# Kneeling leg curl, plate-loaded

## Who and why
Commercial gyms want a free-standing machine that trains the hamstrings one leg at a time. The user kneels on the resting leg and curls the other against weight plates that the gym already owns.

## Volume
- 300 machines a year.

## Use
- Each leg works on its own, through at least 110° of curl. The load returns by itself from anywhere in that stroke.
- Resistance is felt from the first degree. Without plates, the ankle starts against 40 N or less.
- At the hardest point, the plates' load at the ankle is within 15% of their weight.
- The user changes legs without getting off and without using the hands.

## Loads
- Users to 159 kg (350 lb), at times with all their weight on one knee.
- Plates to 45 kg a side.
- No permanent set at 1.5 times these loads.
- It stands without floor bolts and doesn't tip, even with one side loaded.

## Must fit
- Olympic plates: bore 50.4 to 51 mm, up to 450 mm across.
- At least 250 mm of loading length a side.
- Plates clear the frame and floor throughout the stroke.

## Size and mass
- At rest, without plates: at most 1.3 m deep, 1.95 m wide and 1.4 m high.
- At most 130 kg without plates.

## Safety and surroundings
- At least 25 mm for fingers between moving parts and whatever they pass, except at stops and hubs.
- Indoors, with sweat, chalk and daily disinfectant.

---

Sizes are in mm unless stated. "Front" is the way the user faces; x is measured from the machine's middle.

## 1. Loads to design for
A 159 kg user is 1,560 N and 45 kg of plates is 440 N. I size for 1,560 N on one knee pad and 440 N on each horn, and for 800 N each on the forearm and thigh pads. The 1.5 factor comes on top.

## 2. Plates hang directly on the lever
The alternative is a cable to a plate carriage. For the same peak load it needs a 319 drum radius, so 110° pulls 0.61 m of cable. Each side then needs guides of that travel plus the plate's 450, and cables to inspect. A swinging lever needs one pivot, and gravity returns it.

- The horn sits 319 from the pivot and the ankle roller 331. With the lever level, the ankle feels 319/331 = 0.96 of the plates' weight.
- The lever rests with its horn 21.7° behind the vertical. 440 N of plates then start at 440 × 319 × sin 21.7° / 331 = 157 N. A lever hanging plumb would start at nothing.
- Over-centre comes 180 − 21.7 = 158° into the swing, well past the 110° stroke.
- The pivot is 591 high. At rest a 450 plate clears the floor by 591 − 296 − 225 = 70, and it only rises from there.

## 3. Pivots carried from outside
A shaft held on both sides of the lever would need a frame member inboard of it, where the leg works. So the shaft is overhung and runs in a beam outside the lever.

Plates at mid-horn (x = 735) and the ankle (x = 230) tilt the shaft together: 440 N × 0.30 m + 425 N × 0.21 m ≈ 220 Nm. On the 35 journal that is 52 MPa, before the rise at the shoulder's 2.5 radius; the shaft is S355. Two sealed 6007 bearings, 124 apart, take about 1.8 kN each.

The beam is a D section, 140 high and 125 wide, with its flat side inward. Its width gives the bearing spacing, and its round side leaves no corners outside. The end screw clamps only washers, inner rings and spacer, so the balls carry no clamping force.

The levers end 50 above their pivots and pass the beams, which toe in, at 25.5. At 63 their plugs would pass at 24.7, too close for fingers.

A 25.4 bar of S355 lies across the top of each beam and reaches in over the lever. Its rubber sleeve ends the swing at 116.5°, 42° before over-centre and more than 150 short of the thigh pad. Without it, a lever lifted by hand would go on to 166° and lay its roller on the pad, and a loaded one could park past over-centre. I size the bar for 500 N pushed up on the roller: 500 × 331 / 97 = 1.7 kN on the sleeve, 62 out from the weld, or 66 MPa.

## 4. Keeping plates off the beam
A 450 plate on a 319 radius sweeps to within 94 of the pivot axis, while the beam's upper end runs 116 past it. Plates stopped close to the lever would hit the beam. The horn's collar therefore has a neck, 56 across and 130 long, that stops them at x = 596, more than 25 outside the beam and its cap. The horn ends at x = 874, which leaves 278 for plates. The neck costs width, and the brief has room for it.

The horn is a chromed 48.3 tube, because sliding plates would wear paint off. It slips over a welded core of 41.275 × 6.35 tube and is held by one end screw.

## 5. Changing knees
- **Two fixed pads** would stand in the way: a pad 125 off the middle and 128 wide overlaps the roller's span, which starts at x = 124.
- **One fixed central pad** puts the midpoint of the knees 115 off the machine's middle.
- **A rocking pair** halves that to about 53, so I choose it.

Both pads sit on a rocker that tips 12° each way about a fore-and-aft pin. The kneeling side lies 125 off the middle; the other swings in to 15. That last 15 lets the knee tip it back: against an estimated 3.9 Nm from the rocker's own weight, 3.9 / 0.015 = 260 N is enough. No latch is needed, since the user's weight holds the rocker on its stop.

The pads reach back from the pin, so the pin carries 1,560 N × 0.258 m = 402 Nm at its first bearing, or 96 MPa on a 35 journal. It shares bearings, spacer and washers with the levers. Each knee arm sees 1,560 N × 0.27 m = 421 Nm at the cross bar, about 73 MPa in plain bending before the pad's tilt and the weld add to it. Arms, bars, post and pin are S355. The cross bars and the lower member have 5 walls.

The arms end 90 behind the levers' pivots, just past the pads. At 118 the lowered one would come within about 10 of the resting roller's foam; at 90 it keeps about 28.

## 6. Frame
Two uprights of 101.5 × 50.7 × 3 oval tube lean forward 26° and bend into rear feet. Each beam runs from the pivot down to a front foot and is notched round its upright, so each side forms an X that stands on two spread feet. Forearm and thigh loads give about 246 Nm in each upright at the crossing, or 21 MPa, so 3 walls are enough there and save mass.

The rear soles reach about 330 behind the pivot, just past the plates' 319 with the lever level. Three cross members join the sides. The middle one bows rearward to carry the thigh pad.

## 7. What touches the user
The roller is foam, 128 across and 212 long, on an aluminium core. Its acetal end covers have hubs that serve as bushes on the 25.4 axle, so the roller rolls on the skin. The hard end cap is 88 across, 20 inside the soft surface. Pads are plywood, foam and vinyl-coated cloth, which wipes clean. The knee pads are hollowed on their outer sides, so the raised one leaves room for the working leg.

## 8. Making 300 a year
- **Oval tubes:** sawn, bent the easy way, then notched or coped. Bend radii are at least three times the tube's depth.
- **D beams:** laser-cut, folded and rolled from 3 sheet, then seam welded. 600 a year, about 0.6 km, is little for a special tube section.
- **Flat plates:** laser cut in a few thicknesses.
- **Pins, axles, swing stops and collars:** turned. Journals are ground on centres.
- **Frame, levers and rocker:** MIG welded in jigs and powder coated. Closed tubes have 8 mm vent holes; seats and threads are masked.
- **Pads:** routed boards, moulded foam, stapled covers. Roller foam is turned.
- **Bumpers:** pressed in rubber. The swing stops' sleeves are cut from the same rubber tube as the grips.
- **Bought:** bearings, screws, washers for the pads, tee nuts, rivets, staples and tube plugs.

## 9. Assembly
1. Weld each side: beam, foot plate, bearing housing, upright and stops. Weld the rocker's housing into the lower member. Finish the bearing seats now, while the pieces still fit on a machine.
2. Join the sides with the cross members; add ribs, pad plates and handles. Weld up the levers and the rocker, then coat them and the frame.
3. Fit soles, plugs, bumpers, beam caps, the swing stops' sleeves and grips.
4. Press in the bearings with their spacers. Slide each lever in from the inside, then fit washer, screw and horn.
5. Fit the knee pads to the rocker and slide it in from the rear.
6. Fit the rollers, then the forearm and thigh pads.

## 10. Check against the brief
- **Stroke and return:** met; 116.5° up to the swing stop, self-returning from anywhere in it.
- **Independent legs:** met; separate pivots.
- **Resistance from the first degree:** met; 45 kg of plates starts at 157 N.
- **Empty start, 40 N:** to be tested; estimated at 33 N.
- **Peak ankle load within 15%:** met, 4% under.
- **Changing legs:** to be tested; about 260 N on the raised pad.
- **Strength at 1.5 times:** to be tested, with 2,340 N on a knee pad, 660 N on each horn and 1,200 N each on the forearm and thigh pads. I watch the knee arms' welds, the crossing of upright and beam, and the swing stops when a loaded lever is flung up against them.
- **Tipping:** met. One horn loaded at its very end gives 440 N × 0.40 m = 176 Nm, against 1,130 N × 0.50 m = 565 Nm from the machine.
- **Plates:** met; 48.3 horns for bores from 50.4, 278 of length, 70 to the floor, more than 25 to the beam.
- **Size:** met; 1,174 deep, 1,748 wide, 1,272 high. Plates on a level lever reach 319 + 225 = 544 behind the pivot, so the floor behind must stay clear.
- **Mass:** to be tested; about 115 kg.
- **Finger gap, 25:** not shown. As drawn, the levers' tops pass the beams at 25.5 and the swing stops' sleeves at about 27. The lowered knee arm stays about 28 from the resting roller, and the swing ends more than 150 short of the thigh pad. Weld tolerances and paint can use up the 0.5 to spare at the beams, so before release they have to be worked out and the levers set far enough inward to cover them.
- **Sweat, chalk and disinfectant:** to be tested; bearings are sealed and surfaces coated, chromed or wipeable.

One more weak spot: 45 kg dropped freely from level brings 440 N × 0.296 m = 130 J, which a 36 bumper can't absorb gently. It could bend the shaft and dent the bearings. Such drops aren't rated, and the placard has to say so (its wording isn't in the model yet), but a foot can still slip off the roller, and from the swing stop at 116.5° that brings 440 N × 0.534 m = 235 J. The lever's own weight, 33 N at the ankle against the plates' 157 N, adds about 235 × 33 / 157 = 49 J. Each stop arm needs a damper that takes all 284 J without harm to the horn, shaft or bearings, yet lets an empty lever sink fully home.

That need is missed. The dampers' stroke, force and seat on the stop arms still have to be worked out, and the model below doesn't have them. I won't release the machine until they are in, a drop from 116.5° with 45 kg has done no harm, the levers' finger gap covers its tolerances, the placard carries its warning, and the tests still open above are passed.

design.py (build123d, millimetres) builds the pieces and their assembly, and ends with product, the parts list, where each made piece names the folder of its shop programs. Its other words: bodies: what moves as one, the first standing still; joins: how the copies of a body hold; joints: a tree, each at 0 in the pose drawn; stops: copies that meet at the end of a range; order: each copy with the way it comes from, and how far; show: about six seconds of the product at work; carries: the load of its use; yearly: how many are made in a year; spec: the ratings, loads, sizes and flows of such a product. Part 1 of 2:

FILE: design.py
"""Plate-loaded kneeling leg curl: a welded frame, two levers and a rocking pair of knee pads."""
from functools import cache
from math import cos, radians, sin, tan

from build123d import *


# Tubes and plate
BIG, SMALL, WALL = (101.5, 50.7), (69.75, 38), 3  # flat oval tubes of 4 x 2 and 2 3/4 x 1 1/2 inch, at their low limit
HEAVY = 5  # wall of the lower member and the cross bars, which carry the user, and of the stop arms
SHEET, PLATE, THICK = 3.04, 4.76, 6.35
GAP, VENT, COPE = 0.2, 8, 14  # play at a weld or glue line, vent holes, stock for a cope
NOTCH_D, MID_VENT, LOW_VENT = 50, 190, 110  # hole saw for the copes, vent holes
PLUG_H, PLUG_DEEP, PLUG_CROWN = 10, 20, 260
BREAK, CHAMFER, LEAD, LAND = 0.6, 1, 1.5, 1.5  # chamfers of turned pieces; the rim of moulded ones
THREADS = {6: (1, 5, 15), 8: (1.25, 6.8, 18), 10: (1.5, 8.5, 24)}  # pitch, tapping drill, depth
CLEAR, SUNK = {8: 9, 10: 11}, {8: 17.9, 10: 22.4}  # clearance holes, countersunk heads

# Side frames, toed in toward the front: u runs outward from the upright's middle, s up along it
HALF, TOE, LEAN = 428, 3.75, 26
SOLE, FOOT_SOLE, FOOT_SOLE_Y = 5, (200, 45), -285  # rubber soles
HEEL_Y, FOOT_L, UPRIGHT_L, UPRIGHT_R = 52, 406, 1190, 160
PIVOT_Z, BEAM_U, BEAM_SLOPE, BEAM_OVER = 591, 12, 44.5, 116
BEAM_H, BEAM_W, BEAM_MITRE, BEAM_BEND, SEAM = 140, 125, 10, 4, 0.5
FOOT_PLATE, FOOT_PLATE_R, FOOT_PLATE_U = (220, 145), (8, 65), 2
CAP_T, CAP_WALL, CAP_DEEP, RIVET_BACK, RIVET_PITCH, RIVET_HOLE = 4, 3.5, 34, 22, 98, 5
STOP_S, STOP_U, STOP_TURN = 172, -6, 10
BUMPER_H, BUMPER_END = 36, 20
BUMPER_DEEP, BUMPER_WALL, BUMPER_SQUEEZE = 20, 6, 0.5

# Cross members and placard
TOP_S, MID_S = 1113, 680
MID_X, MID_BOW, MID_TURN, MEMBER_R = 386, 203, 72, 120
LOW_Y, LOW_Z = 280, 180
LOW_X, LOW_TURN, LOW_LEG = 200, 35, 272
PLACARD, PLACARD_S, PLACARD_TAB, PLACARD_PITCH, PLACARD_T = (250, 124), 1006, (54, 42), 34, 1.5

# Pivots, alike for the levers and the rocker
BEARING_BORE, BEARING_D, BEARING_W, RING_D = 35, 62, 14, 44  # 6007
TIGHT, SLIP = 0.025, 0.015  # its seats: N7 in the housing, g6 on the shaft
HOUSING_D, HOUSING_WALL, HOUSING_X, HOUSING_L = 69.85, 6.35, 432, 138
SHAFT_D, SHOULDER_R, WELD_PREP, SPACER_D = 44.45, 2.5, 6, 42.4
WASHER_D, WASHER_T, WASHER_NOSE = 57, 6, 1

# Levers, horns and rollers
LEVER_X, LEVER_UP, LEVER_DOWN, SWING, PROUD = 385, 50, 387, 116.5, 5
SWING_STOP_AT, SWING_STOP_OUT, SWING_STOP_L, STOP_SLEEVE_L = 85, 54, 132, 60  # a bar across the beam, whose sleeve the lever meets at SWING
HORN_AT, ROLLER_AT = (24, -318), (-22, -330)  # on the lever, from the pivot
CORE_D, CORE_WALL, NUT_D, NUT_HEAD, NUT_L = 41.275, 6.35, 38.1, 4, 20  # the core is cold-drawn tube
HORN_D, HORN_WALL, HORN_X, HORN_L = 48.3, 2.3, 438, 436  # for Olympic plates: bore 50.4, to 450 across
NECK_D, NECK_L, SOCKET, COLLAR_BORE = 56, 130, 12, 41.6  # the collar's neck stops the plates 25 outside the beam
HORN_CAP, HORN_SPIGOT, COLLAR_D, COLLAR_L, FLANGE_D, FLANGE_T = 4, 6, 62.5, 28, 69, 6
AXLE_D, RING_OUT, RING_L, RING_OFF = 25.4, 45, 14, 6
ROLLER_D, ROLLER_L, ROLLER_R, PLEATS, PLEAT_R, PLEAT_DEEP = 128, 212, 20, 20, 4, 3.5
ROLLER_CORE, FOAM_R, GATHER_D, PLAY = 38.1, 28, 56, 0.5
COVER_D, COVER_T = 86, 3
BUSH_D, BUSH_TIGHT, BUSH_L, BUSH_BORE = 33, 0.08, 25, 25.7  # the cover's hub is the roller's bush
ROLLER_CAP_D, ROLLER_CAP_T, ROLLER_CAP_R = 88, 9, 6

# Knee rocker: heights from its pin, whose housing is saddled in the lower member
ROCK, ROCK_Z, POST_Y, POST_UP, POST_DOWN = 12, 220, 196, 300, 105
HUB_Y, PIN_ROOT = 251, 96
BAR_Z, BAR_X, BAR_FLANGE = 196, 238, (86, 54)
ARM_X, ARM_END, ARM_TILT, KNEE_Y = 107, -90, 28, 0
ACCESS_D = 18  # lets the knee screws through to the arm's upper wall

# Pads
PAD_EDGE, BOARD, BOARD_EDGE, VINYL, WRAP, REBATE, NUT_HOLE = 13, 15, 3, 1, 18, 2, 9.8
FOREARM, FOREARM_SLOPE, FOREARM_UP = (636, 242, 62), 3, 45
THIGH, PAD_R = (562, 262, 60), 22
KNEE, KNEE_R, KNEE_CURVE, KNEE_DISH = (172, 128, 52), 26, 230, 300
FOREARM_SCREWS, THIGH_SCREWS, KNEE_SCREWS, PAD_PLATE, RIB_X = (430, 140), (340, 160), (90, 0), 100, 186

# Handles
HANDLE_D, HANDLE_WALL, HANDLE_R, HANDLE_TURN, HANDLE_ROLL = 25.4, 2, 50.8, 71, 28
HANDLE_Y, HANDLE_LEG, HANDLE_UP = 45, 146, 210
GRIP_D, GRIP_WALL, GRIP_L, GRIP_CAP, GRIP_CAP_D, GRIP_CAP_R = 34, 5, 165, 20, 36, 3

# Worked out
ON, UNDER = (Align.CENTER, Align.CENTER, Align.MIN), (Align.CENTER, Align.CENTER, Align.MAX)
OUT, IN, FLIP, TURN = Rot(0, 90, 0), Rot(0, -90, 0), Rot(180, 0, 0), Rot(0, 0, 90)
BEAM_L = (PIVOT_Z - SOLE - THICK) / sin(radians(BEAM_SLOPE))  # pivot to foot plate
LEVER_IN = LEVER_X - BIG[1] / 2
WASHER_H = WASHER_T + WASHER_NOSE
SHAFT_ROOT, SHAFT_L = HOUSING_X - WASHER_H - LEVER_IN + PROUD, WASHER_H + HOUSING_L - 1
NUT_X, SLEEVE_AT = HORN_X + HORN_L - HORN_CAP - HORN_SPIGOT, COLLAR_L + NECK_L - SOCKET
CORE_L, SLEEVE_L = NUT_X - NUT_HEAD - LEVER_IN + PROUD, HORN_L - HORN_CAP - SLEEVE_AT
ROLLER_X = LEVER_IN - RING_OFF - RING_L - PLAY - COVER_T  # where the vinyl begins
AXLE_END = ROLLER_X - ROLLER_L - COVER_T - PLAY
AXLE_L = LEVER_IN + BIG[1] + PROUD - AXLE_END
BAR_Y = POST_Y + BAR_Z * tan(radians(LEAN))
BAR_START, ARM_L = BIG[0] / 2 - COPE, BAR_Y - ARM_END - 2
MID_CORNER = MID_X - (MID_BOW - BIG[1] / 2) / tan(radians(MID_TURN))
MID_LEG = MID_BOW / sin(radians(MID_TURN)) - COPE
CAP_HOLES = [(0, y * RIVET_PITCH / 2, -RIVET_BACK) for y in (-1, 1)]
HOUSING = (HOUSING_D, HOUSING_WALL, HOUSING_L, BEARING_D - TIGHT, BEARING_W)
SPACER_L, FOAM_D = HOUSING_L - 2 * BEARING_W, ROLLER_D - 2 * VINYL  # the spacer is as long as the housing's shoulders are apart
NUT_SPIGOT_D = CORE_D - 2 * (CORE_WALL + GAP)
HORN_SPIGOT_D, GRIP_SPIGOT_D = HORN_D - 2 * (HORN_WALL + GAP), HANDLE_D - 2 * (HANDLE_WALL + GAP)
LEVER_HOLES = [((0, 0), SHAFT_D), (HORN_AT, CORE_D), (ROLLER_AT, AXLE_D)]
PLACARD_HOLES = [(x * PLACARD_PITCH / 2, -PLACARD[1] / 2 - PLACARD_TAB[1] + 14) for x in (-1, 1)]


def pair(place):
    """Left and right places of a piece that is symmetric about its own YZ plane."""
    p = Plane(place)
    o, x, z = p.origin, p.x_dir, p.z_dir
    return [Plane((-o.X, o.Y, o.Z), (x.X, -x.Y, -x.Z), (-z.X, z.Y, z.Z)).location, place]


# Places on the right side; pair() adds the left one
SIDE = Pos(HALF, 0, 0) * Rot(0, 0, TOE)
HEEL = SIDE * Pos(0, HEEL_Y, SOLE + BIG[1] / 2)
UPRIGHT = HEEL * Rot(-LEAN, 0, 0)
MIDDLE = Pos(0, HEEL.position.Y, HEEL.position.Z) * Rot(-LEAN, 0, 0)
BEAM = SIDE * Pos(BEAM_U, 0, PIVOT_Z) * Rot(90 - BEAM_SLOPE, 0, 0)  # z up the beam, from the pivot
BEAM_FOOT = SIDE * Pos(FOOT_PLATE_U, BEAM_L * cos(radians(BEAM_SLOPE)), 0) * Rot(0, 0, -90)
BEAM_END, CAP_SEAT = BEAM * Pos(0, 0, BEAM_OVER), Rot(0, BEAM_MITRE, 0)
SWING_STOP = BEAM * Pos(SWING_STOP_OUT, (BEAM_H + AXLE_D) / 2, SWING_STOP_AT) * IN  # z inward, over the lever
PIVOT = Pos(0, 0, PIVOT_Z) * Rot(-LEAN, 0, 0)
LEVER, HORN, ROLLER = PIVOT * Pos(LEVER_X, 0, 0), PIVOT * Pos(0, *HORN_AT), PIVOT * Pos(0, *ROLLER_AT)
TOP_MEMBER, MID_MEMBER, LOW_MEMBER = MIDDLE * Pos(0, 0, TOP_S), MIDDLE * Pos(0, 0, MID_S), Pos(0, LOW_Y, LOW_Z)
TOP_HALF = round((UPRIGHT * Pos(0, 0, TOP_S)).position.X - BIG[0] / 2 + COPE)
STOP_ARM = UPRIGHT * Pos(STOP_U, -BIG[1] / 2, STOP_S) * Rot(90, -STOP_TURN, 0)
STOP_L = (STOP_ARM.inverse() * LEVER * Pos(0, (BIG[0] - BIG[1]) / 2, HORN_AT[1])).position.Z - BIG[1] / 2 - BUMPER_H
ROCKER = Pos(0, 0, ROCK_Z) * Rot(0, -ROCK, 0)  # the left pad is down, and the right one lies past the pin
HUB = Pos(0, HUB_Y, ROCK_Z) * Rot(-90, 0, 0)
POST, BAR = Pos(0, POST_Y, 0) * Rot(-LEAN, 0, 0), Pos(0, BAR_Y, BAR_Z) * Rot(-LEAN, 0, 0)
BAR_END = BAR * Pos(BAR_X, 0, 0) * OUT * TURN
ARM = Pos(ARM_X, ARM_END, BAR_Z) * Rot(0, -ARM_TILT, 0)
KNEE_PAD = ARM * Pos(0, KNEE_Y - ARM_END, SMALL[1] / 2 + PLATE) * Rot(0, 0, -90)
STRIKE, BEAM_FACE = Plane(Pos(0, 0, ROCK_Z) * Rot(0, ROCK, 0) * BAR * Pos(BAR_X + BUMPER_H + 2 * THICK, 0, 0) * OUT), Plane(BEAM * OUT)
ROCKER_STOP = Plane(STRIKE.origin, STRIKE.z_dir.cross(BEAM_FACE.z_dir), STRIKE.z_dir).location
ROCKER_STOP_L = (BEAM_FACE.origin - STRIKE.origin).dot(BEAM_FACE.z_dir) / STRIKE.z_dir.dot(BEAM_FACE.z_dir)
ROCKER_STOP_MITRE = STRIKE.z_dir.get_angle(BEAM_FACE.z_dir)
FOREARM_PAD = TOP_MEMBER * Rot(LEAN + FOREARM_SLOPE, 0, 0) * Pos(0, 0, FOREARM_UP)
THIGH_PAD = MID_MEMBER * Pos(0, -MID_BOW - SMALL[1] / 2 - PLATE, 0) * Rot(90, 0, 0)
HANDLE = FOREARM_PAD * Pos(RIB_X - (THICK + HANDLE_D) / 2, HANDLE_Y, -PLATE - HANDLE_D / 2) * Rot(0, -HANDLE_ROLL, 0)
HANDLE_TIP = HANDLE * Pos(0, HANDLE_LEG, 0) * Rot(HANDLE_TURN - 90, 0, 0) * Pos(0, 0, HANDLE_UP)
PLACARD_AT = UPRIGHT * Pos(0, -BIG[1] / 2 - 0.05, PLACARD_S) * Rot(90, 0, 0)

# Places on single pieces
SET_SCREW, KNEE_HOLES = Pos(0, -AXLE_D / 2 - 10, RING_L / 2) * Rot(90, 0, 0), [ARM.inverse() * KNEE_PAD * Pos(x * KNEE_SCREWS[0] / 2, 0, -PLATE) for x in (-1, 1)]
NOTCH_OFF = (BIG[0] - NOTCH_D) / 2 + 0.3  # the sawn notch clears the larger tube's round
TOP_NOTCHES = pair(TOP_MEMBER.inverse() * UPRIGHT * Pos(-NOTCH_OFF, 0, TOP_S + SMALL[0] / 2 + 2))
TOP_VENT, BAR_NOTCH = Pos(0, 0, -SMALL[0] / 2) * FLIP, Pos(0, -SMALL[0] / 2, NOTCH_OFF) * Rot(90, 0, 0)
MID_COPE, MID_COPES = (BIG[0] + 1.4, BIG[1] + 0.3), pair(Pos((MID_MEMBER.inverse() * UPRIGHT * Pos(0, 0, MID_S)).position) * Rot(0, 0, TOE * cos(radians(LEAN))))
MID_VENTS, LOW_VENTS = pair(Pos(MID_VENT, -MID_BOW, SMALL[0] / 2)), pair(Pos(LOW_VENT, 0, SMALL[0] / 2))


def grid(pitch):
    return sorted({(x * pitch[0] / 2, y * pitch[1] / 2) for x in (-1, 1) for y in (-1, 1)})


def oval(size, wall=0, turn=0, inset=0):
    """A flat oval, or with a wall the section of its tube."""
    with BuildSketch() as section:
        SlotOverall(*[s - 2 * inset for s in size], rotation=turn)
        if wall:
            SlotOverall(*[s - 2 * (inset + wall) for s in size], rotation=turn, mode=Mode.SUBTRACT)
    return section.sketch


def disc(d):
    with BuildSketch() as outline:
        Circle(d / 2)
    return outline.sketch


def outside(size):
    """The room that a long oval tube takes, to cope its neighbours with."""
    with BuildPart() as room:
        extrude(oval(size), 1500, both=True)
    return room.part


def hole_for(d):
    """The hole that a bar or tube slips through: a 64th of an inch over its size."""
    return round(d + 25.4 / 64, 3)


def rims(piece, *ends, inner=False):
    """The widest or narrowest circle at each of these ends (0 below, -1 above)."""
    levels = piece.edges().filter_by(GeomType.CIRCLE).group_by(Axis.Z)
    return [levels[end].sort_by(SortBy.RADIUS)[0 if inner else -1] for end in ends]


def pipe(d, wall, length):
    with BuildPart() as piece:
        Cylinder(d / 2, length, align=ON)
        Hole(d / 2 - wall)
    return piece.part


def flat(outline, thickness):
    with BuildPart() as piece:
        extrude(outline, thickness)
    return piece.part


def tapped(z, thread):
    """A blind thread in the end at z, and under it the rest of the tapping drill's hole."""
    pitch, core, depth = THREADS[thread]
    with Locations((0, 0, z)):
        Cylinder(thread / 2, depth, align=UNDER, mode=Mode.SUBTRACT)
        Cylinder(core / 2, depth + 4 * pitch, align=UNDER, mode=Mode.SUBTRACT)


def seated(d, wall, length, seat_d, seat_l):
    """A thick tube with a seat bored in each end."""
    with BuildPart() as piece:
        add(pipe(d, wall, length))
        with Locations((0, 0, 0), (0, 0, length)):
            Cylinder(seat_d / 2, 2 * seat_l, mode=Mode.SUBTRACT)
        chamfer(rims(piece, 0, -1) + rims(piece, 0, -1, inner=True), BREAK)
    return piece.part


# Frame
def make_left_upright():
    top = (UPRIGHT_L * sin(radians(LEAN)), UPRIGHT_L * cos(radians(LEAN)))
    with BuildPart() as upright:
        with BuildLine(Plane.YZ):
            FilletPolyline((-FOOT_L, 0), (0, 0), top, radius=UPRIGHT_R)
        with BuildSketch(Plane.XZ.offset(FOOT_L)):
            add(oval(BIG, WALL))
        sweep()
    return upright.part


def make_right_upright():
    with BuildPart() as upright:
        add(make_left_upright())
        with Locations(HEEL.inverse() * PLACARD_AT), Locations(*PLACARD_HOLES):
            Hole(RIVET_HOLE / 2, 2 * WALL)
    return upright.part


def dee(inset):
    """The beam's D section, its flat side on x = 0."""
    r, centre = BEAM_H / 2 - inset, BEAM_W - BEAM_H / 2
    with BuildSketch() as section:
        with BuildLine():
            Polyline((centre, r), (inset, r), (inset, -r), (centre, -r))
            ThreePointArc((centre, r), (centre + r, 0), (centre, -r))
        make_face()
        fillet(section.vertices().group_by(Axis.X)[0], max(BEAM_BEND + SHEET - inset, 1))
    return section.sketch


@cache
def beam_skin():
    """The inside face of the right beam, less all that the laser cuts from it."""
    upright = BEAM.inverse() * UPRIGHT * outside((BIG[0] + GAP, BIG[1] + 4 * GAP))
    with BuildPart() as cuts:
        with Locations(BEAM.inverse() * BEAM_FOOT * Pos(0, 0, SOLE + THICK + 1.15) * Rot(0, -0.68, 0)):
            Box(1000, 1000, 300, align=UNDER)  # the sheet's square edge stands on the foot plate
        with Locations(Pos(0, 0, BEAM_OVER - SHEET * tan(radians(BEAM_MITRE))) * CAP_SEAT):
            Box(1000, 1000, 300, align=ON)
        add(upright)
        for way in (-1, 1):  # the upright slants through the upper and lower walls, which are cut square
            add((Pos(0, -way * SHEET, 0) * upright).split(Plane((0, 0, 0), z_dir=(0, way, 0)).offset(BEAM_H / 2 - SHEET - BEAM_BEND)))
        with Locations(*[(BEAM.inverse() * PIVOT * Pos(HALF + BEAM_U + u, 0, 0)).position for u in (1, BEAM_W - 7)]):
            Cylinder(HOUSING_D / 2 + 0.5, 50, rotation=(0, 90, 0))
        Box(4 * SHEET, SEAM, 4 * BEAM_L)  # welded seam
        with Locations((0, 0, BEAM_OVER)), Locations(*CAP_HOLES):
            Cylinder(RIVET_HOLE / 2, 4 * SHEET, rotation=(0, 90, 0))
    return Shell.extrude(Pos(0, 0, BEAM_OVER) * dee(SHEET).wire(), (0, 0, -BEAM_OVER - BEAM_L - BEAM_H)) - cuts.part


def make_right_beam():
    with BuildPart() as beam:
        add(Solid.thicken(beam_skin(), SHEET))
    return beam.part


def make_left_beam():
    return mirror(make_right_beam(), Plane.YZ)


def foot_outline():
    with BuildSketch() as outline:
        Rectangle(*FOOT_PLATE, align=(Align.CENTER, Align.MIN))
        fillet(outline.vertices().group_by(Axis.Y)[-1], FOOT_PLATE_R[1])
        fillet(outline.vertices().group_by(Axis.Y)[0], FOOT_PLATE_R[0])
    return outline.sketch


def make_foot_plate():
    return flat(foot_outline(), THICK)


def make_beam_sole():
    return flat(foot_outline(), SOLE)


def make_foot_sole():
    return flat(oval(FOOT_SOLE, turn=90), SOLE)


def beam_cap_moulding():
    lid = CAP_SEAT * Pos(1, 0, 0) * dee(-1)
    with BuildPart() as cap:
        extrude(Pos(-0.3, 0, 0) * dee(SHEET + 0.4), -CAP_DEEP, taper=0.6)  # skirt, close to the rivets' side
        extrude(dee(SHEET + CAP_WALL), -CAP_DEEP, taper=-0.6, mode=Mode.SUBTRACT)
        split(bisect_by=Plane(CAP_SEAT), keep=Keep.BOTTOM)
        extrude(lid, LAND, dir=(0, 0, 1))
        extrude(Pos(0, 0, LAND) * lid, CAP_T - LAND, taper=3 * BEAM_MITRE)
    return cap.part


def make_beam_cap():
    with BuildPart() as cap:
        add(beam_cap_moulding())
        with Locations(*CAP_HOLES):
            Cylinder(RIVET_HOLE / 2, 6 * CAP_WALL, rotation=(0, 90, 0), mode=Mode.SUBTRACT)
    return cap.part


def make_bearing_housing():  # seats for 6007
    return seated(*HOUSING)


def make_stop_arm():
    with BuildPart() as arm:
        extrude(Pos(0, 0, STOP_L) * oval(SMALL, HEAVY), -STOP_L - COPE)
        split(bisect_by=Plane.XY.rotated((STOP_TURN, 0, 0)))
    return arm.part


def make_rocker_stop():
    with BuildPart() as stop:
        extrude(oval(SMALL, WALL, 90), ROCKER_STOP_L + COPE)
        split(bisect_by=Plane(Pos(0, 0, ROCKER_STOP_L) * Rot(ROCKER_STOP_MITRE, 0, 0)), keep=Keep.BOTTOM)
    return stop.part


def make_striker():
    with BuildSketch() as outline:
        add(oval(SMALL, turn=90))
        Circle(VENT / 2, mode=Mode.SUBTRACT)
    return flat(outline.sketch, -THICK)


def make_swing_stop():
    with BuildPart() as bar:
        Cylinder(AXLE_D / 2, SWING_STOP_L, align=ON)
        chamfer(rims(bar, 0, -1), CHAMFER)
    return bar.part


def make_stop_sleeve():
    return pipe(GRIP_D, GRIP_WALL, STOP_SLEEVE_L)


def make_bumper():
    with BuildPart() as bumper:
        extrude(oval(SMALL, turn=90), BUMPER_H)
        fillet(bumper.edges().group_by(Axis.Z)[-1], 5)
        extrude(oval(SMALL, turn=90, inset=HEAVY - BUMPER_SQUEEZE), -BUMPER_DEEP)  # spigot
        chamfer(bumper.edges().group_by(Axis.Z)[0], 2)
        extrude(Pos(0, 0, BUMPER_H - BUMPER_END) * oval(SMALL, turn=90, inset=HEAVY + BUMPER_WALL), -BUMPER_H - BUMPER_DEEP, taper=-1, mode=Mode.SUBTRACT)
    return bumper.part

def bow(x, y, turn, leg, wall=WALL):
    """A member that runs straight between -x and x at y, and then turns forward."""
    end = (x + leg * cos(radians(turn)), y + leg * sin(radians(turn)))
    with BuildPart() as tube:
        with BuildLine():
            FilletPolyline((-end[0], end[1]), (-x, y), (x, y), end, radius=MEMBER_R)
        with BuildSketch(Plane(end, x_dir=(0, 0, 1), z_dir=(end[0] - x, end[1] - y, 0))):
            add(oval(SMALL, wall))
        sweep()
    return tube.part


def make_top_member():
    with BuildPart() as member:
        with BuildSketch(Plane.YZ):
            add(oval(SMALL, WALL, 90))
        extrude(amount=TOP_HALF, both=True)
        with Locations(*TOP_NOTCHES):
            Hole(NOTCH_D / 2)
        with Locations(TOP_VENT):
            Hole(VENT / 2, 2 * WALL)
    return member.part


def make_middle_member():
    with BuildPart() as member:
        add(bow(MID_CORNER, -MID_BOW, MID_TURN, MID_LEG))
        with Locations(*MID_COPES):
            add(outside(MID_COPE), mode=Mode.SUBTRACT)
        with Locations(*MID_VENTS):
            Hole(VENT / 2)
    return member.part


def make_lower_member():
    with BuildPart() as member:
        add(bow(LOW_X, 0, LOW_TURN, LOW_LEG, HEAVY))
        for beam in pair(BEAM * OUT):
            split(bisect_by=Plane(LOW_MEMBER.inverse() * beam), keep=Keep.BOTTOM)
        with Locations(LOW_MEMBER.inverse() * HUB):
            Hole(hole_for(HOUSING_D) / 2)  # saddle for the rocker's housing
        with Locations(*LOW_VENTS):
            Hole(VENT / 2)
    return member.part


def pad_plate(pitch, offset):
    """A plate for two pad screws, which lie along x."""
    with BuildSketch() as outline:
        RectangleRounded(pitch + 40, PAD_PLATE, 10)
        with Locations((-pitch / 2, offset), (pitch / 2, offset)):
            Circle(CLEAR[8] / 2, mode=Mode.SUBTRACT)
    return flat(outline.sketch, -PLATE)


def make_forearm_plate():
    return pad_plate(FOREARM_SCREWS[1], FOREARM_SCREWS[0] / 2 - RIB_X)


def make_thigh_plate():
    return pad_plate(THIGH_SCREWS[1], 0)

def make_forearm_rib():
    half, deep = FOREARM_SCREWS[1] / 2 + 15, FOREARM_UP - PLATE
    with BuildPart() as rib:
        with BuildSketch(Plane.YZ):
            Polygon((-half, 0), (-half, -10), (-35, -deep), (45, -deep), (half, -25), (half, 0), align=None)
            with Locations((0, -deep)):
                add(oval(SMALL, turn=90 - LEAN - FOREARM_SLOPE, inset=-GAP), mode=Mode.SUBTRACT)
        extrude(amount=THICK / 2, both=True)
    return rib.part


def make_handle():
    tip = (HANDLE_LEG + HANDLE_UP * cos(radians(HANDLE_TURN)), HANDLE_UP * sin(radians(HANDLE_TURN)))
    with BuildPart() as handle:
        with BuildLine(Plane.YZ):
            FilletPolyline((0, 0), (HANDLE_LEG, 0), tip, radius=HANDLE_R)
        with BuildSketch(Plane.XZ):
            Circle(HANDLE_D / 2)
            Circle(HANDLE_D / 2 - HANDLE_WALL, mode=Mode.SUBTRACT)
        sweep()
    return handle.part


def make_grip():
    return pipe(GRIP_D, GRIP_WALL, GRIP_L)


def make_grip_cap():
    with BuildPart() as cap:
        Cylinder(GRIP_CAP_D / 2, GRIP_CAP, align=ON)
        fillet(rims(cap, -1), GRIP_CAP_R)
        Cylinder(GRIP_SPIGOT_D / 2, GRIP_CAP, align=UNDER)  # spigot
        chamfer(rims(cap, 0), CHAMFER)
    return cap.part


def make_placard_plate():
    with BuildSketch() as outline:
        Rectangle(*PLACARD)
        with Locations((0, -PLACARD[1] / 2)):
            Rectangle(PLACARD_TAB[0], 2 * PLACARD_TAB[1])
        fillet(outline.vertices(), 7)
        with Locations(*PLACARD_HOLES):
            Circle((RIVET_HOLE + GAP) / 2, mode=Mode.SUBTRACT)
    return flat(outline.sketch, SHEET)


def make_placard():
    return flat(slab([s - 2 for s in PLACARD], 6), PLACARD_T)


# Levers
def make_lever():
    with BuildPart() as lever:
        extrude(Pos(0, 0, LEVER_UP) * oval(BIG, WALL, 90), -LEVER_UP - LEVER_DOWN)
        for at, d in LEVER_HOLES:
            with Locations((0, *at)):
                Cylinder(hole_for(d) / 2, 2 * BIG[1], rotation=(0, 90, 0), mode=Mode.SUBTRACT)
    return lever.part


def stub_shaft(root):
    """A root for welding, and beyond its radiused shoulder the journal for two 6007."""
    with BuildPart() as shaft:
        Cylinder(SHAFT_D / 2, root, align=UNDER)
        Cylinder((BEARING_BORE - SLIP) / 2, SHAFT_L, align=ON)
        fillet(rims(shaft, 1, inner=True), SHOULDER_R)
        chamfer(rims(shaft, 0), WELD_PREP)
        chamfer(rims(shaft, -1), LEAD)
        tapped(SHAFT_L, 10)
    return shaft.part


def make_pivot_shaft():
    return stub_shaft(SHAFT_ROOT)


def bright_washer(bore, mouth):
    """A disc whose nose bears on the inner ring only."""
    with BuildPart() as washer:
        Cylinder(SPACER_D / 2, WASHER_NOSE, align=ON)
        with Locations((0, 0, WASHER_NOSE)):
            Cylinder(WASHER_D / 2, WASHER_T, align=ON)
        Hole(bore / 2)
        chamfer(rims(washer, -1), LEAD)
        chamfer(rims(washer, -1, inner=True), mouth)
    return washer.part


def make_pivot_collar():
    return bright_washer(hole_for(BEARING_BORE), SHOULDER_R)


def make_end_washer():
    return bright_washer(CLEAR[10], BREAK)


def make_bearing_spacer():
    return pipe(SPACER_D, WALL, SPACER_L)


def make_horn_core():
    return pipe(CORE_D, CORE_WALL, CORE_L)


def make_core_nut():
    with BuildPart() as nut:
        Cylinder(NUT_D / 2, NUT_HEAD, align=UNDER)
        Cylinder(NUT_SPIGOT_D / 2, NUT_L, align=UNDER)
        chamfer(rims(nut, 0, -1), CHAMFER)
        Hole(10 / 2)  # M10
    return nut.part


def make_horn_sleeve():  # it clears the core: the horn rests in the collar's bore and on its screw
    return pipe(HORN_D, HORN_WALL, SLEEVE_L)


def make_horn_collar():
    with BuildPart() as collar:
        Cylinder(COLLAR_D / 2, COLLAR_L, align=ON)
        with Locations((0, 0, COLLAR_L)):
            Cylinder(FLANGE_D / 2, FLANGE_T, align=UNDER)
        chamfer(rims(collar, 0, -1), CHAMFER)
        with Locations((0, 0, COLLAR_L)):
            Cylinder(NECK_D / 2, NECK_L, align=ON)
        chamfer(rims(collar, -1), BREAK)
        with Locations((0, 0, COLLAR_L + NECK_L)):
            CounterBoreHole(COLLAR_BORE / 2, hole_for(HORN_D) / 2, SOCKET)  # the sleeve is welded at the socket's mouth, away from the bore
        chamfer(rims(collar, 0, inner=True), LEAD)
    return collar.part


def make_horn_cap():
    with BuildPart() as cap:
        Cylinder(HORN_D / 2, HORN_CAP, align=UNDER)
        chamfer(rims(cap, -1), LEAD)
        Cylinder(HORN_SPIGOT_D / 2, HORN_CAP + HORN_SPIGOT, align=UNDER)  # spigot
        CounterSinkHole(CLEAR[10] / 2, SUNK[10] / 2, counter_sink_angle=90)
    return cap.part


def make_roller_axle():
    with BuildPart() as axle:
        Cylinder(AXLE_D / 2, AXLE_L, align=UNDER)
        chamfer(rims(axle, 0, -1), CHAMFER)
        tapped(0, 8)
    return axle.part


def make_roller_collar():
    with BuildPart() as collar:
        add(pipe(RING_OUT, (RING_OUT - hole_for(AXLE_D)) / 2, RING_L))
        chamfer(rims(collar, 0, -1), CHAMFER)
        with Locations(SET_SCREW):
            Hole(6 / 2, RING_OUT / 2)  # M6
    return collar.part


def make_roller_core():
    return seated(ROLLER_CORE, WALL, ROLLER_L, BUSH_D, BUSH_L + 1)


def make_roller_foam():
    with BuildPart() as roll:
        with Locations((0, 0, VINYL)):
            Cylinder(FOAM_D / 2, ROLLER_L - 2 * VINYL, align=ON)
        fillet(rims(roll, 0, -1), FOAM_R)
        Hole(ROLLER_CORE / 2)
    return roll.part


def bolster(skin):
    """The upholstered roller with its pleated ends, less a skin all round."""
    with BuildPart() as body:
        with Locations((0, 0, skin)):
            Cylinder(ROLLER_D / 2 - skin, ROLLER_L - 2 * skin, align=ON)
        fillet(rims(body, 0, -1), ROLLER_R - skin)
        with Locations(Pos(0, 0, ROLLER_R), Pos(0, 0, ROLLER_L - ROLLER_R) * FLIP), PolarLocations(ROLLER_D / 2 - ROLLER_R, PLEATS, 180 / PLEATS):
            with Locations(Rot(0, 45, 0) * Pos(ROLLER_R - PLEAT_DEEP + PLEAT_R, 0, 0)):
                Cylinder(PLEAT_R + skin, 2 * ROLLER_R, mode=Mode.SUBTRACT)
    return body.part


def make_roller_sleeve():
    with BuildPart() as sleeve:
        add(bolster(0))
        add(bolster(VINYL), mode=Mode.SUBTRACT)
        Hole(GATHER_D / 2)  # its gathered edges lie under the covers
    return sleeve.part


def make_roller_cover():
    with BuildPart() as cover:
        Cylinder(COVER_D / 2, COVER_T, align=ON)
        Cylinder((BUSH_D + BUSH_TIGHT) / 2, BUSH_L, align=UNDER)
        Hole(BUSH_BORE / 2)
        chamfer(rims(cover, 0, -1), CHAMFER)
    return cover.part


def make_roller_cap():
    with BuildPart() as cap:
        Cylinder(ROLLER_CAP_D / 2, ROLLER_CAP_T, align=UNDER)
        fillet(rims(cap, -1), ROLLER_CAP_R)
        CounterSinkHole(CLEAR[8] / 2, SUNK[8] / 2, counter_sink_angle=90)
    return cap.part


# Knee rocker
def make_rocker_post():
    with BuildPart() as post:
        extrude(Pos(0, 0, POST_UP) * oval(BIG, WALL), -POST_UP - POST_DOWN)
        Cylinder(hole_for(SHAFT_D) / 2, 3 * BIG[0], rotation=(90 + LEAN, 0, 0), mode=Mode.SUBTRACT)
    return post.part


def make_rocker_pin():
    return stub_shaft(PIN_ROOT)


def make_cross_bar():
    with BuildPart() as bar:
        extrude(Pos(0, 0, BAR_X) * oval(SMALL, HEAVY, 90), BAR_START - BAR_X)
        with Locations(BAR_NOTCH):
            Hole(NOTCH_D / 2)
    return bar.part


def make_bar_flange():
    with BuildSketch() as outline:
        RectangleRounded(*BAR_FLANGE[::-1], 8)
        add(oval(SMALL, turn=90, inset=HEAVY), mode=Mode.SUBTRACT)  # for the bumper's spigot
    return flat(outline.sketch, THICK)


def make_right_knee_arm():
    with BuildPart() as arm:
        with BuildSketch(Plane.XZ):
            add(oval(SMALL, WALL))
        extrude(amount=-ARM_L)
        with Locations(ARM.inverse() * BAR * OUT):
            add(outside(SMALL), mode=Mode.SUBTRACT)
        with Locations(*KNEE_HOLES):
            Hole(CLEAR[8] / 2)
        with Locations(*[hole * Pos(0, 0, -SMALL[1]) * FLIP for hole in KNEE_HOLES]):
            Hole(ACCESS_D / 2, 2 * WALL)
    return arm.part


def make_left_knee_arm():
    return mirror(make_right_knee_arm(), Plane.YZ)


def make_knee_plate():
    with BuildSketch() as outline:
        add(kidney())
        with Locations(*grid(KNEE_SCREWS)):
            Circle(CLEAR[8] / 2, mode=Mode.SUBTRACT)
    return flat(outline.sketch, -PLATE)


# Pads: z = 0 is the board's back
def slab(size, r):
    with BuildSketch() as outline:
        RectangleRounded(*size[:2], r)
    return outline.sketch


def kidney(inset=0):
    """The knee pad's outline, hollow toward +y."""
    with BuildSketch() as outline:
        with Locations((0, KNEE_CURVE - KNEE[1] / 20)):
            Circle(KNEE_CURVE + KNEE[1] / 2 - inset)
            Circle(KNEE_CURVE - KNEE[1] / 2 + inset, mode=Mode.SUBTRACT)
        Rectangle(KNEE[0] - 2 * inset, 2 * KNEE[1], mode=Mode.INTERSECT)
        fillet(outline.vertices(), KNEE_R - inset)
    return outline.sketch


def outline_of(pad, inset):
    return kidney(inset) if pad == KNEE else slab([s - 2 * inset for s in pad], PAD_R - inset)


@cache
def cushion(pad, skin):
    """The whole pad, less a skin all round."""
    low = REBATE - VINYL + skin
    with BuildPart() as body:
        extrude(Pos(0, 0, low) * outline_of(pad, skin), pad[2] - skin - low + 20 * (pad == KNEE))
        fillet(body.edges().group_by(Axis.Z)[0], BOARD_EDGE + VINYL - skin)
        if pad == KNEE:  # dished for the shin
            with Locations((0, 0, pad[2] + KNEE_DISH)):
                Cylinder(KNEE_DISH + skin, 2 * pad[0], rotation=(0, 90, 0), mode=Mode.SUBTRACT)
        fillet(body.faces().sort_by(Axis.Z)[-1].edges(), PAD_EDGE - skin)
    return body.part


def board(pad, screws):
    with BuildPart() as piece:
        add(cushion(pad, VINYL))
        split(bisect_by=Plane.XY.offset(BOARD), keep=Keep.BOTTOM)
        extrude(outline_of(pad, WRAP), REBATE)  # the cover's stapled edge lies in the rebate round this
        with Locations(*grid(screws)):
            Hole(NUT_HOLE / 2)  # for M8 tee nuts
    return piece.part


def foam(pad):
    with BuildPart() as piece:
        add(cushion(pad, VINYL))
        split(bisect_by=Plane.XY.offset(BOARD))
    return piece.part


def cover(pad):
    with BuildPart() as piece:
        add(cushion(pad, 0))
        add(cushion(pad, VINYL), mode=Mode.SUBTRACT)
        extrude(outline_of(pad, WRAP), REBATE, mode=Mode.SUBTRACT)
    return piece.part


def make_forearm_board():
    return board(FOREARM, FOREARM_SCREWS)


def make_forearm_foam():
    return foam(FOREARM)


def make_forearm_cover():
    return cover(FOREARM)


def make_thigh_board():
    return board(THIGH, THIGH_SCREWS)


def make_thigh_foam():
    return foam(THIGH)


def make_thigh_cover():
    return cover(THIGH)


def make_knee_board():
    return board(KNEE, KNEE_SCREWS)


def make_knee_foam():
    return foam(KNEE)


def make_knee_cover():
    return cover(KNEE)


def staple_places(pad, count):
    row = outline_of(pad, WRAP - 7).wire()
    return [Plane(row @ (k / count) + (0, 0, REBATE - VINYL), row % (k / count), (0, 0, -1)).location for k in range(count)]


# Bought parts
def plug(size):
    """Ribbed plastic insert for flat oval tube, its ribs as pressed in."""
    with BuildPart() as piece:
        extrude(oval(size), PLUG_H)
        with Locations((0, 0, PLUG_H - PLUG_CROWN)):
            Sphere(PLUG_CROWN, rotation=(0, 90, 0), mode=Mode.INTERSECT)
        extrude(oval(size, 1.6, inset=WALL + 1.2), -PLUG_DEEP)
        for z in range(5, PLUG_DEEP + 1, 5):
            extrude(Pos(0, 0, -z) * oval(size, 2, inset=WALL), 1)
    return piece.part


def screw(d, length, head_d, head_h, key, kind="button"):
    """A button head, countersunk or set screw."""
    top = head_h if kind == "button" else 0
    with BuildPart() as piece:
        Cylinder(d / 2, length, align=UNDER)
        if kind == "sunk":
            Cone(d / 2, head_d / 2, head_h, align=UNDER)
        elif kind == "button":
            Cylinder(head_d / 2, head_h, align=ON)
            fillet(rims(piece, -1), 0.85 * head_h)
        with BuildSketch(Plane.XY.offset(top)):
            RegularPolygon(key / 2, 6, major_radius=False)
        extrude(amount=-0.4 * d, mode=Mode.SUBTRACT)
    return piece.part


def bearing_ring(bore, d):
    with BuildPart() as ring:
        add(pipe(d, (d - bore) / 2, BEARING_W))
        chamfer(rims(ring, 0, -1, inner=d < BEARING_D), 0.6)
    return ring.part


def make_tee_nut():  # without the prongs that it sinks into the board
    with BuildPart() as nut:
        Cylinder(11, 1.5, align=ON)
        Cylinder(4.9, 9.5, align=UNDER)
        Hole(4)
    return nut.part


def make_rivet(grip):
    """A blind rivet, as set."""
    with BuildPart() as rivet:
        Cylinder(5, 2, align=ON)
        fillet(rims(rivet, -1), 1.6)
        Cylinder(2.4, 11, align=UNDER)
        with Locations((0, 0, -grip)):
            Cylinder(3.5, 4.8, align=UNDER)
        Hole(1.5)
    return rivet.part


def make_round_plug():
    bore = HANDLE_D - 2 * HANDLE_WALL
    with BuildPart() as piece:
        Cylinder(HANDLE_D / 2, 4, align=ON)
        fillet(rims(piece, -1), 1.6)
        add(Pos(0, 0, -12) * pipe(bore - 2.4, 1.6, 12))
        add([Pos(0, 0, -z) * pipe(bore + 0.08, 2, 1) for z in (4, 8, 12)])
    return piece.part


def make_staple():
    with BuildPart() as staple:
        with BuildSketch(Plane.XZ):
            with Locations((0, 0.65)):
                Rectangle(12.8, 10, align=(Align.CENTER, Align.MAX))
            Rectangle(11.5, 10, align=(Align.CENTER, Align.MAX), mode=Mode.SUBTRACT)
        extrude(amount=0.475, both=True)
    return staple.part


def put(piece, *places):
    return [place * piece for place in places]


def along(axis, x, way):
    """Left and right places at x on one of the levers' axes."""
    return pair(axis * Pos(x, 0, 0) * way)


def on_rocker(place):
    return [ROCKER * p for p in pair(place)]


def pad_holes(place, screws, z):
    return [place * Pos(x, y, z) for x, y in grid(screws)]


if __name__ == "__main__":
    knees, caps = on_rocker(KNEE_PAD), [pair(BEAM_END)[0] * Rot(0, 0, 180), BEAM_END]
    pads = [(FOREARM_PAD, FOREARM, FOREARM_SCREWS, 16), (THIGH_PAD, THIGH, THIGH_SCREWS, 16), *[(k, KNEE, KNEE_SCREWS, 6) for k in knees]]
    under_plates = [h * FLIP for place, _, screws, _ in pads[:2] for h in pad_holes(place, screws, -PLATE)]
    under_arms = [h * FLIP for k in knees for h in pad_holes(k, KNEE_SCREWS, -PLATE - WALL)]
    housings = [*along(PIVOT, HOUSING_X, OUT), HUB]
    bearings = housings + [h * Pos(0, 0, HOUSING_L) * FLIP for h in housings]
    collars, roller_ends = along(ROLLER, LEVER_IN - RING_OFF, IN), along(ROLLER, AXLE_END - ROLLER_CAP_T, IN)
    big_ends = [UPRIGHT * Pos(0, 0, UPRIGHT_L), HEEL * Pos(0, -FOOT_L, 0) * Rot(90, 0, 0),
                LEVER * Pos(0, 0, LEVER_UP) * TURN, LEVER * Pos(0, 0, -LEVER_DOWN) * FLIP * TURN]
    assembly = Compound(children=[
        pair(HEEL)[0] * make_left_upright(),  # Left upright-1
        HEEL * make_right_upright(),  # Right upright-1
        pair(BEAM)[0] * make_left_beam(),  # Left beam-1
        BEAM * make_right_beam(),  # Right beam-1
        *put(make_foot_plate(), *pair(BEAM_FOOT * Pos(0, 0, SOLE))),  # Foot plate
        *put(make_beam_sole(), *pair(BEAM_FOOT)),  # Beam sole
        *put(make_foot_sole(), *pair(HEEL * Pos(0, FOOT_SOLE_Y, -SOLE - BIG[1] / 2))),  # Foot sole
        *put(make_beam_cap(), *caps),  # Beam cap

        *put(make_rivet(SHEET + CAP_WALL), *[p for h in CAP_HOLES for p in pair(BEAM_END * Pos(*h) * IN)]),  # Cap rivet
        *put(make_bearing_housing(), *housings),  # Bearing housing
        *put(make_stop_arm(), *pair(STOP_ARM * TURN)),  # Stop arm
        *put(make_rocker_stop(), *pair(ROCKER_STOP)),  # Rocker stop
        *put(make_striker(), *pair(ROCKER_STOP)),  # Striker
        *put(make_swing_stop(), *pair(SWING_STOP)),  # Swing stop
        *put(make_stop_sleeve(), *pair(SWING_STOP * Pos(0, 0, SWING_STOP_L - STOP_SLEEVE_L))),  # Stop sleeve
        *put(make_bumper(), *pair(STOP_ARM * Pos(0, 0, STOP_L)), *on_rocker(BAR_END * Pos(0, 0, THICK))),  # Bumper
        TOP_MEMBER * make_top_member(),  # Top member-1
        MID_MEMBER * make_middle_member(),  # Middle member-1
        LOW_MEMBER * make_lower_member(),  # Lower member-1
        *put(make_forearm_rib(), *pair(FOREARM_PAD * Pos(RIB_X, 0, -PLATE))),  # Forearm rib
        *put(make_forearm_plate(), *pair(FOREARM_PAD * Pos(RIB_X, 0, 0) * TURN.inverse())),  # Forearm plate
        *put(make_thigh_plate(), *pair(THIGH_PAD * Pos(THIGH_SCREWS[0] / 2, 0, 0) * TURN)),  # Thigh plate
        *put(make_handle(), *pair(HANDLE)),  # Handle
        *put(make_grip(), *pair(HANDLE_TIP * FLIP)),  # Grip
        *put(make_grip_cap(), *pair(HANDLE_TIP)),  # Grip cap
        PLACARD_AT * make_placard_plate(),  # Placard plate-1
        PLACARD_AT * Pos(0, 0, SHEET) * make_placard(),  # Placard-1
        *put(make_rivet(SHEET + WALL + 0.05), *[PLACARD_AT * Pos(*h, SHEET) for h in PLACARD_HOLES]),  # Placard rivet

        *put(bearing_ring(RING_D, BEARING_D), *bearings),  # Bearing outer ring
        *put(bearing_ring(BEARING_BORE, RING_D), *bearings),  # Bearing inner ring
        *put(make_bearing_spacer(), *[h * Pos(0, 0, BEARING_W) for h in housings]),  # Bearing spacer
        *put(make_lever(), *pair(LEVER)),  # Lever
        *put(make_pivot_shaft(), *along(PIVOT, HOUSING_X - WASHER_H, OUT)),  # Pivot shaft
        *put(make_pivot_collar(), *[h * FLIP for h in housings]),  # Pivot collar
        *put(make_end_washer(), *[h * Pos(0, 0, HOUSING_L) for h in housings]),  # End washer
        *put(screw(10, 25, 17.5, 5.5, 6), *[h * Pos(0, 0, HOUSING_L + WASHER_H) for h in housings]),  # Pivot screw
        *put(make_horn_core(), *along(HORN, NUT_X - NUT_HEAD, IN)),  # Horn core
        *put(make_core_nut(), *along(HORN, NUT_X, OUT)),  # Core nut
        *put(make_horn_sleeve(), *along(HORN, HORN_X + SLEEVE_AT, OUT)),  # Horn sleeve
        *put(make_horn_collar(), *along(HORN, HORN_X, OUT)),  # Horn collar
        *put(make_horn_cap(), *along(HORN, HORN_X + HORN_L, OUT)),  # Horn cap
        *put(screw(10, 30, SUNK[10], 6.2, 6, "sunk"), *along(HORN, HORN_X + HORN_L, OUT)),  # Horn screw
        *put(make_roller_axle(), *along(ROLLER, AXLE_END, IN)),  # Roller axle
        *put(make_roller_collar(), *collars),  # Roller collar
        *put(screw(6, 10, 6, 0, 3, "set"), *[c * SET_SCREW for c in collars]),  # Set screw
        *put(make_roller_core(), *along(ROLLER, ROLLER_X, IN)),  # Roller core
        *put(make_roller_foam(), *along(ROLLER, ROLLER_X, IN)),  # Roller foam
        *put(make_roller_sleeve(), *along(ROLLER, ROLLER_X, IN)),  # Roller sleeve
        *put(make_roller_cover(), *along(ROLLER, ROLLER_X, OUT), *along(ROLLER, ROLLER_X - ROLLER_L, IN)),  # Roller cover
        *put(make_roller_cap(), *roller_ends),  # Roller cap
        *put(screw(8, 25, SUNK[8], 4.95, 5, "sunk"), *roller_ends),  # Roller screw
        ROCKER * POST * make_rocker_post(),  # Rocker post-1
        HUB * Pos(0, 0, -WASHER_H) * make_rocker_pin(),  # Rocker pin-1
        *put(make_cross_bar(), *on_rocker(BAR * OUT * TURN)),  # Cross bar
        *put(make_bar_flange(), *on_rocker(BAR_END)),  # Bar flange
        on_rocker(ARM)[0] * make_left_knee_arm(),  # Left knee arm-1
        on_rocker(ARM)[1] * make_right_knee_arm(),  # Right knee arm-1
        *put(make_knee_plate(), *knees),  # Knee plate
        FOREARM_PAD * make_forearm_board(),  # Forearm board-1
        FOREARM_PAD * make_forearm_foam(),  # Forearm foam-1
        FOREARM_PAD * make_forearm_cover(),  # Forearm cover-1
        THIGH_PAD * make_thigh_board(),  # Thigh board-1
        THIGH_PAD * make_thigh_foam(),  # Thigh foam-1
        THIGH_PAD * make_thigh_cover(),  # Thigh cover-1
        *put(make_knee_board(), *knees),  # Knee board
        *put(make_knee_foam(), *knees),  # Knee foam
        *put(make_knee_cover(), *knees),  # Knee cover
        *put(make_tee_nut(), *[h for place, _, screws, _ in pads for h in pad_holes(place, screws, BOARD)]),  # Tee nut
        *put(make_staple(), *[place * s for place, pad, _, count in pads for s in staple_places(pad, count)]),  # Staple
        *put(pipe(16, 3.8, 1.6), *under_plates, *under_arms),  # Pad washer
        *put(screw(8, 20, 14, 4.4, 5), *[h * Pos(0, 0, 1.6) for h in under_plates]),  # Pad screw
        *put(screw(8, 25, 14, 4.4, 5), *[h * Pos(0, 0, 1.6) for h in under_arms]),  # Knee screw
        *put(plug(BIG), *[p for end in big_ends for p in pair(end)], ROCKER * POST * Pos(0, 0, POST_UP)),  # Large plug
        *put(plug(SMALL), *on_rocker(ARM * Rot(90, 0, 0))),  # Small plug
        *put(make_round_plug(), *pair(HANDLE * Rot(90, 0, 0))),  # Round plug
    ])


# What each piece is, how they are joined and moved, and the order of assembly
def made(names, material, finish):
    return {n: {"folder": n.lower().replace(" ", "_"), "material": material, "finish": finish} for n in names.split(", ")}


def bought(name, material, finish, grams, **words):
    return {"bought": name, "material": material, "finish": finish, "grams": grams, **words}


def c(names, *numbers):
    """The copies with these numbers of "A, B, C"."""
    return [f"{name}-{k}" for name in names.split(", ") for k in numbers]


def way(place, z=1):
    return [round(v, 4) for v in Plane(place).z_dir * z]


def step(copies, direction, travel=60):
    return {"put": [copies] if isinstance(copies, str) else copies, "from": direction, "travel": travel}


def route(copy, *moves):
    return {"put": [copy], "path": list(moves)}


def group(name, first, *steps):
    return {"group": name, "steps": [{"put": [first]}, *steps]}


def joined(kind, text, k):
    """Joins of side k, from "A + B, C + D"; a name with its own number stands as it is."""
    return [[*(n if "-" in n else f"{n}-{k}" for n in both.split(" + ")), kind] for both in text.split(", ")]


STEEL, SILVER, BLACK, ZINC = "mild steel S235", "#c3c9d8 paint", "#1d1d1f paint", "zinc steel"
BEARING = "sealed ball bearing 6007-2RS C3, 35 x 62 x 14"
pieces = {
    **made("Left upright, Right upright, Left beam, Right beam, Foot plate, Bearing housing, Rocker stop, Top member, Middle member, "
           "Forearm rib, Forearm plate, Thigh plate, Handle, Placard plate, Bar flange, Striker, Knee plate", STEEL, SILVER),
    **made("Lower member, Rocker pin, Rocker post, Cross bar, Stop arm, Swing stop, Left knee arm, Right knee arm", "structural steel S355", SILVER),
    **made("Lever, Core nut", STEEL, BLACK),
    **made("Pivot shaft, Horn core, Roller axle", "structural steel S355", BLACK),
    **made("Bearing spacer", STEEL, ZINC),
    **made("Pivot collar, End washer, Roller collar", "free-cutting steel 11SMnPb30", "chrome"),
    **made("Horn sleeve, Horn collar, Horn cap", STEEL, "chrome"),
    **made("Grip cap", "aluminium 6061-T6", "aluminium"),
    **made("Roller core", "aluminium 6063-T6", "aluminium"),
    **made("Beam sole, Foot sole, Bumper", "rubber NR", "black rubber"),
    **made("Grip, Stop sleeve", "rubber EPDM", "black rubber"),
    **made("Beam cap", "ABS", "#606062 plastic"),
    **made("Placard", "ABS", "#3a3a3c plastic"),
    **made("Roller cover, Roller cap", "acetal (POM)", "black plastic"),
    **made("Forearm board, Thigh board, Knee board", "plywood", "plywood"),
    **made("Forearm foam, Thigh foam, Knee foam, Roller foam", "foam", "grey foam"),
    **made("Forearm cover, Thigh cover, Knee cover", "fabric", "#454547 plastic"),  # vinyl-coated cloth, like the sleeves
    **made("Roller sleeve", "fabric", "#202022 plastic"),
    "Bearing outer ring": bought(BEARING, "bearing steel 100Cr6", "steel", 110),
    "Bearing inner ring": bought(BEARING, "bearing steel 100Cr6", "steel", 50),
    "Pivot screw": {"bought": "ISO7380 M10x25", "finish": ZINC},
    "Horn screw": {"bought": "ISO10642 M10x30", "finish": ZINC},
    "Roller screw": {"bought": "ISO10642 M8x25", "finish": ZINC},
    "Set screw": {"bought": "ISO4026 M6x10"},
    "Pad screw": {"bought": "ISO7380 M8x20"},
    "Knee screw": {"bought": "ISO7380 M8x25"},
    "Pad washer": {"bought": "ISO7089 M8"},
    "Cap rivet": bought("blind rivet 4.8 x 12, dome, aluminium, grip 6 to 8", "aluminium AlMg3.5", "black paint", 1.4, set=True),
    "Placard rivet": bought("blind rivet 4.8 x 12, dome, aluminium, grip 6 to 8", "aluminium AlMg3.5", "aluminium", 1.4, set=True),
    "Tee nut": bought("tee nut M8 x 11, four prongs, steel", "mild steel", ZINC, 6.1,
                      threads=[{"male": False, "d": 8, "pitch": 1.25, "from": [0, 0, -9.5], "to": [0, 0, 1.5]}]),
    "Staple": bought("staple 80/10, crown 12.8 x leg 10, upholstery", ZINC, ZINC, 0.15),
    "Large plug": bought("ribbed end plug for flat oval tube 101.6 x 50.8 x 3", "polyethylene", "black plastic", 42),
    "Small plug": bought("ribbed end plug for flat oval tube 69.85 x 38.1 x 3", "polyethylene", "black plastic", 25),
    "Round plug": bought("ribbed end plug for round tube 25.4 x 2", "polyethylene", "black plastic", 2.9),
}

bodies = {"frame": [], "rocker": [
    *c("Rocker post, Rocker pin, Left knee arm, Right knee arm", 1), "Large plug-9", *c("Bumper", 3, 4), *c("Knee screw", 1, 2, 3, 4),
    *c("Pivot collar, Bearing spacer, End washer, Pivot screw", 3), *c("Bearing inner ring", 3, 6),
    *c("Cross bar, Bar flange, Knee plate, Knee board, Knee foam, Knee cover, Small plug", 1, 2),
    *c("Tee nut, Pad washer", *range(9, 13)), *c("Staple", *range(33, 45))]}
joins = [*joined("weld", "Bearing housing-3 + Lower member, Rocker pin + Rocker post", 1),  # welds run all round: MIG, on the horns TIG
         *joined("press", "Bearing outer ring + Bearing housing, Bearing outer ring-6 + Bearing housing, Large plug-9 + Rocker post-1", 3),
         ["Placard-1", "Placard plate-1", "glue"], ["Pivot screw-3", "Rocker pin-1", "glue"]]  # on a screw, glue is thread locker
joints = [{"name": "rock", "type": "hinge", "on": "frame", "moves": "rocker", "at": [0, HUB_Y, ROCK_Z], "axis": [0, 1, 0],
           "range": [0, 2 * ROCK], "holds_by": "hand"}]  # the knee tips it, and it stays past centre on either stop
stops = [{"joint": "rock", "at": 0, "between": ["Striker-1", "Bumper-3"]}, {"joint": "rock", "at": 2 * ROCK, "between": ["Striker-2", "Bumper-4"]}]
sides, carriers, arms, trim, levers, rollers, upholstery, padding = ([] for _ in range(8))
AFT, FORE, UP, DOWN = [0, -1, 0], [0, 1, 0], [0, 0, 1], [0, 0, -1]


def fit_bearings(k, near, far):
    """The two bearings of housing k, and the spacer between them."""
    rings = "Bearing outer ring, Bearing inner ring"
    return [step(c(rings, k), near), step(f"Bearing spacer-{k}", far, 160), step(c(rings, k + 3), far)]
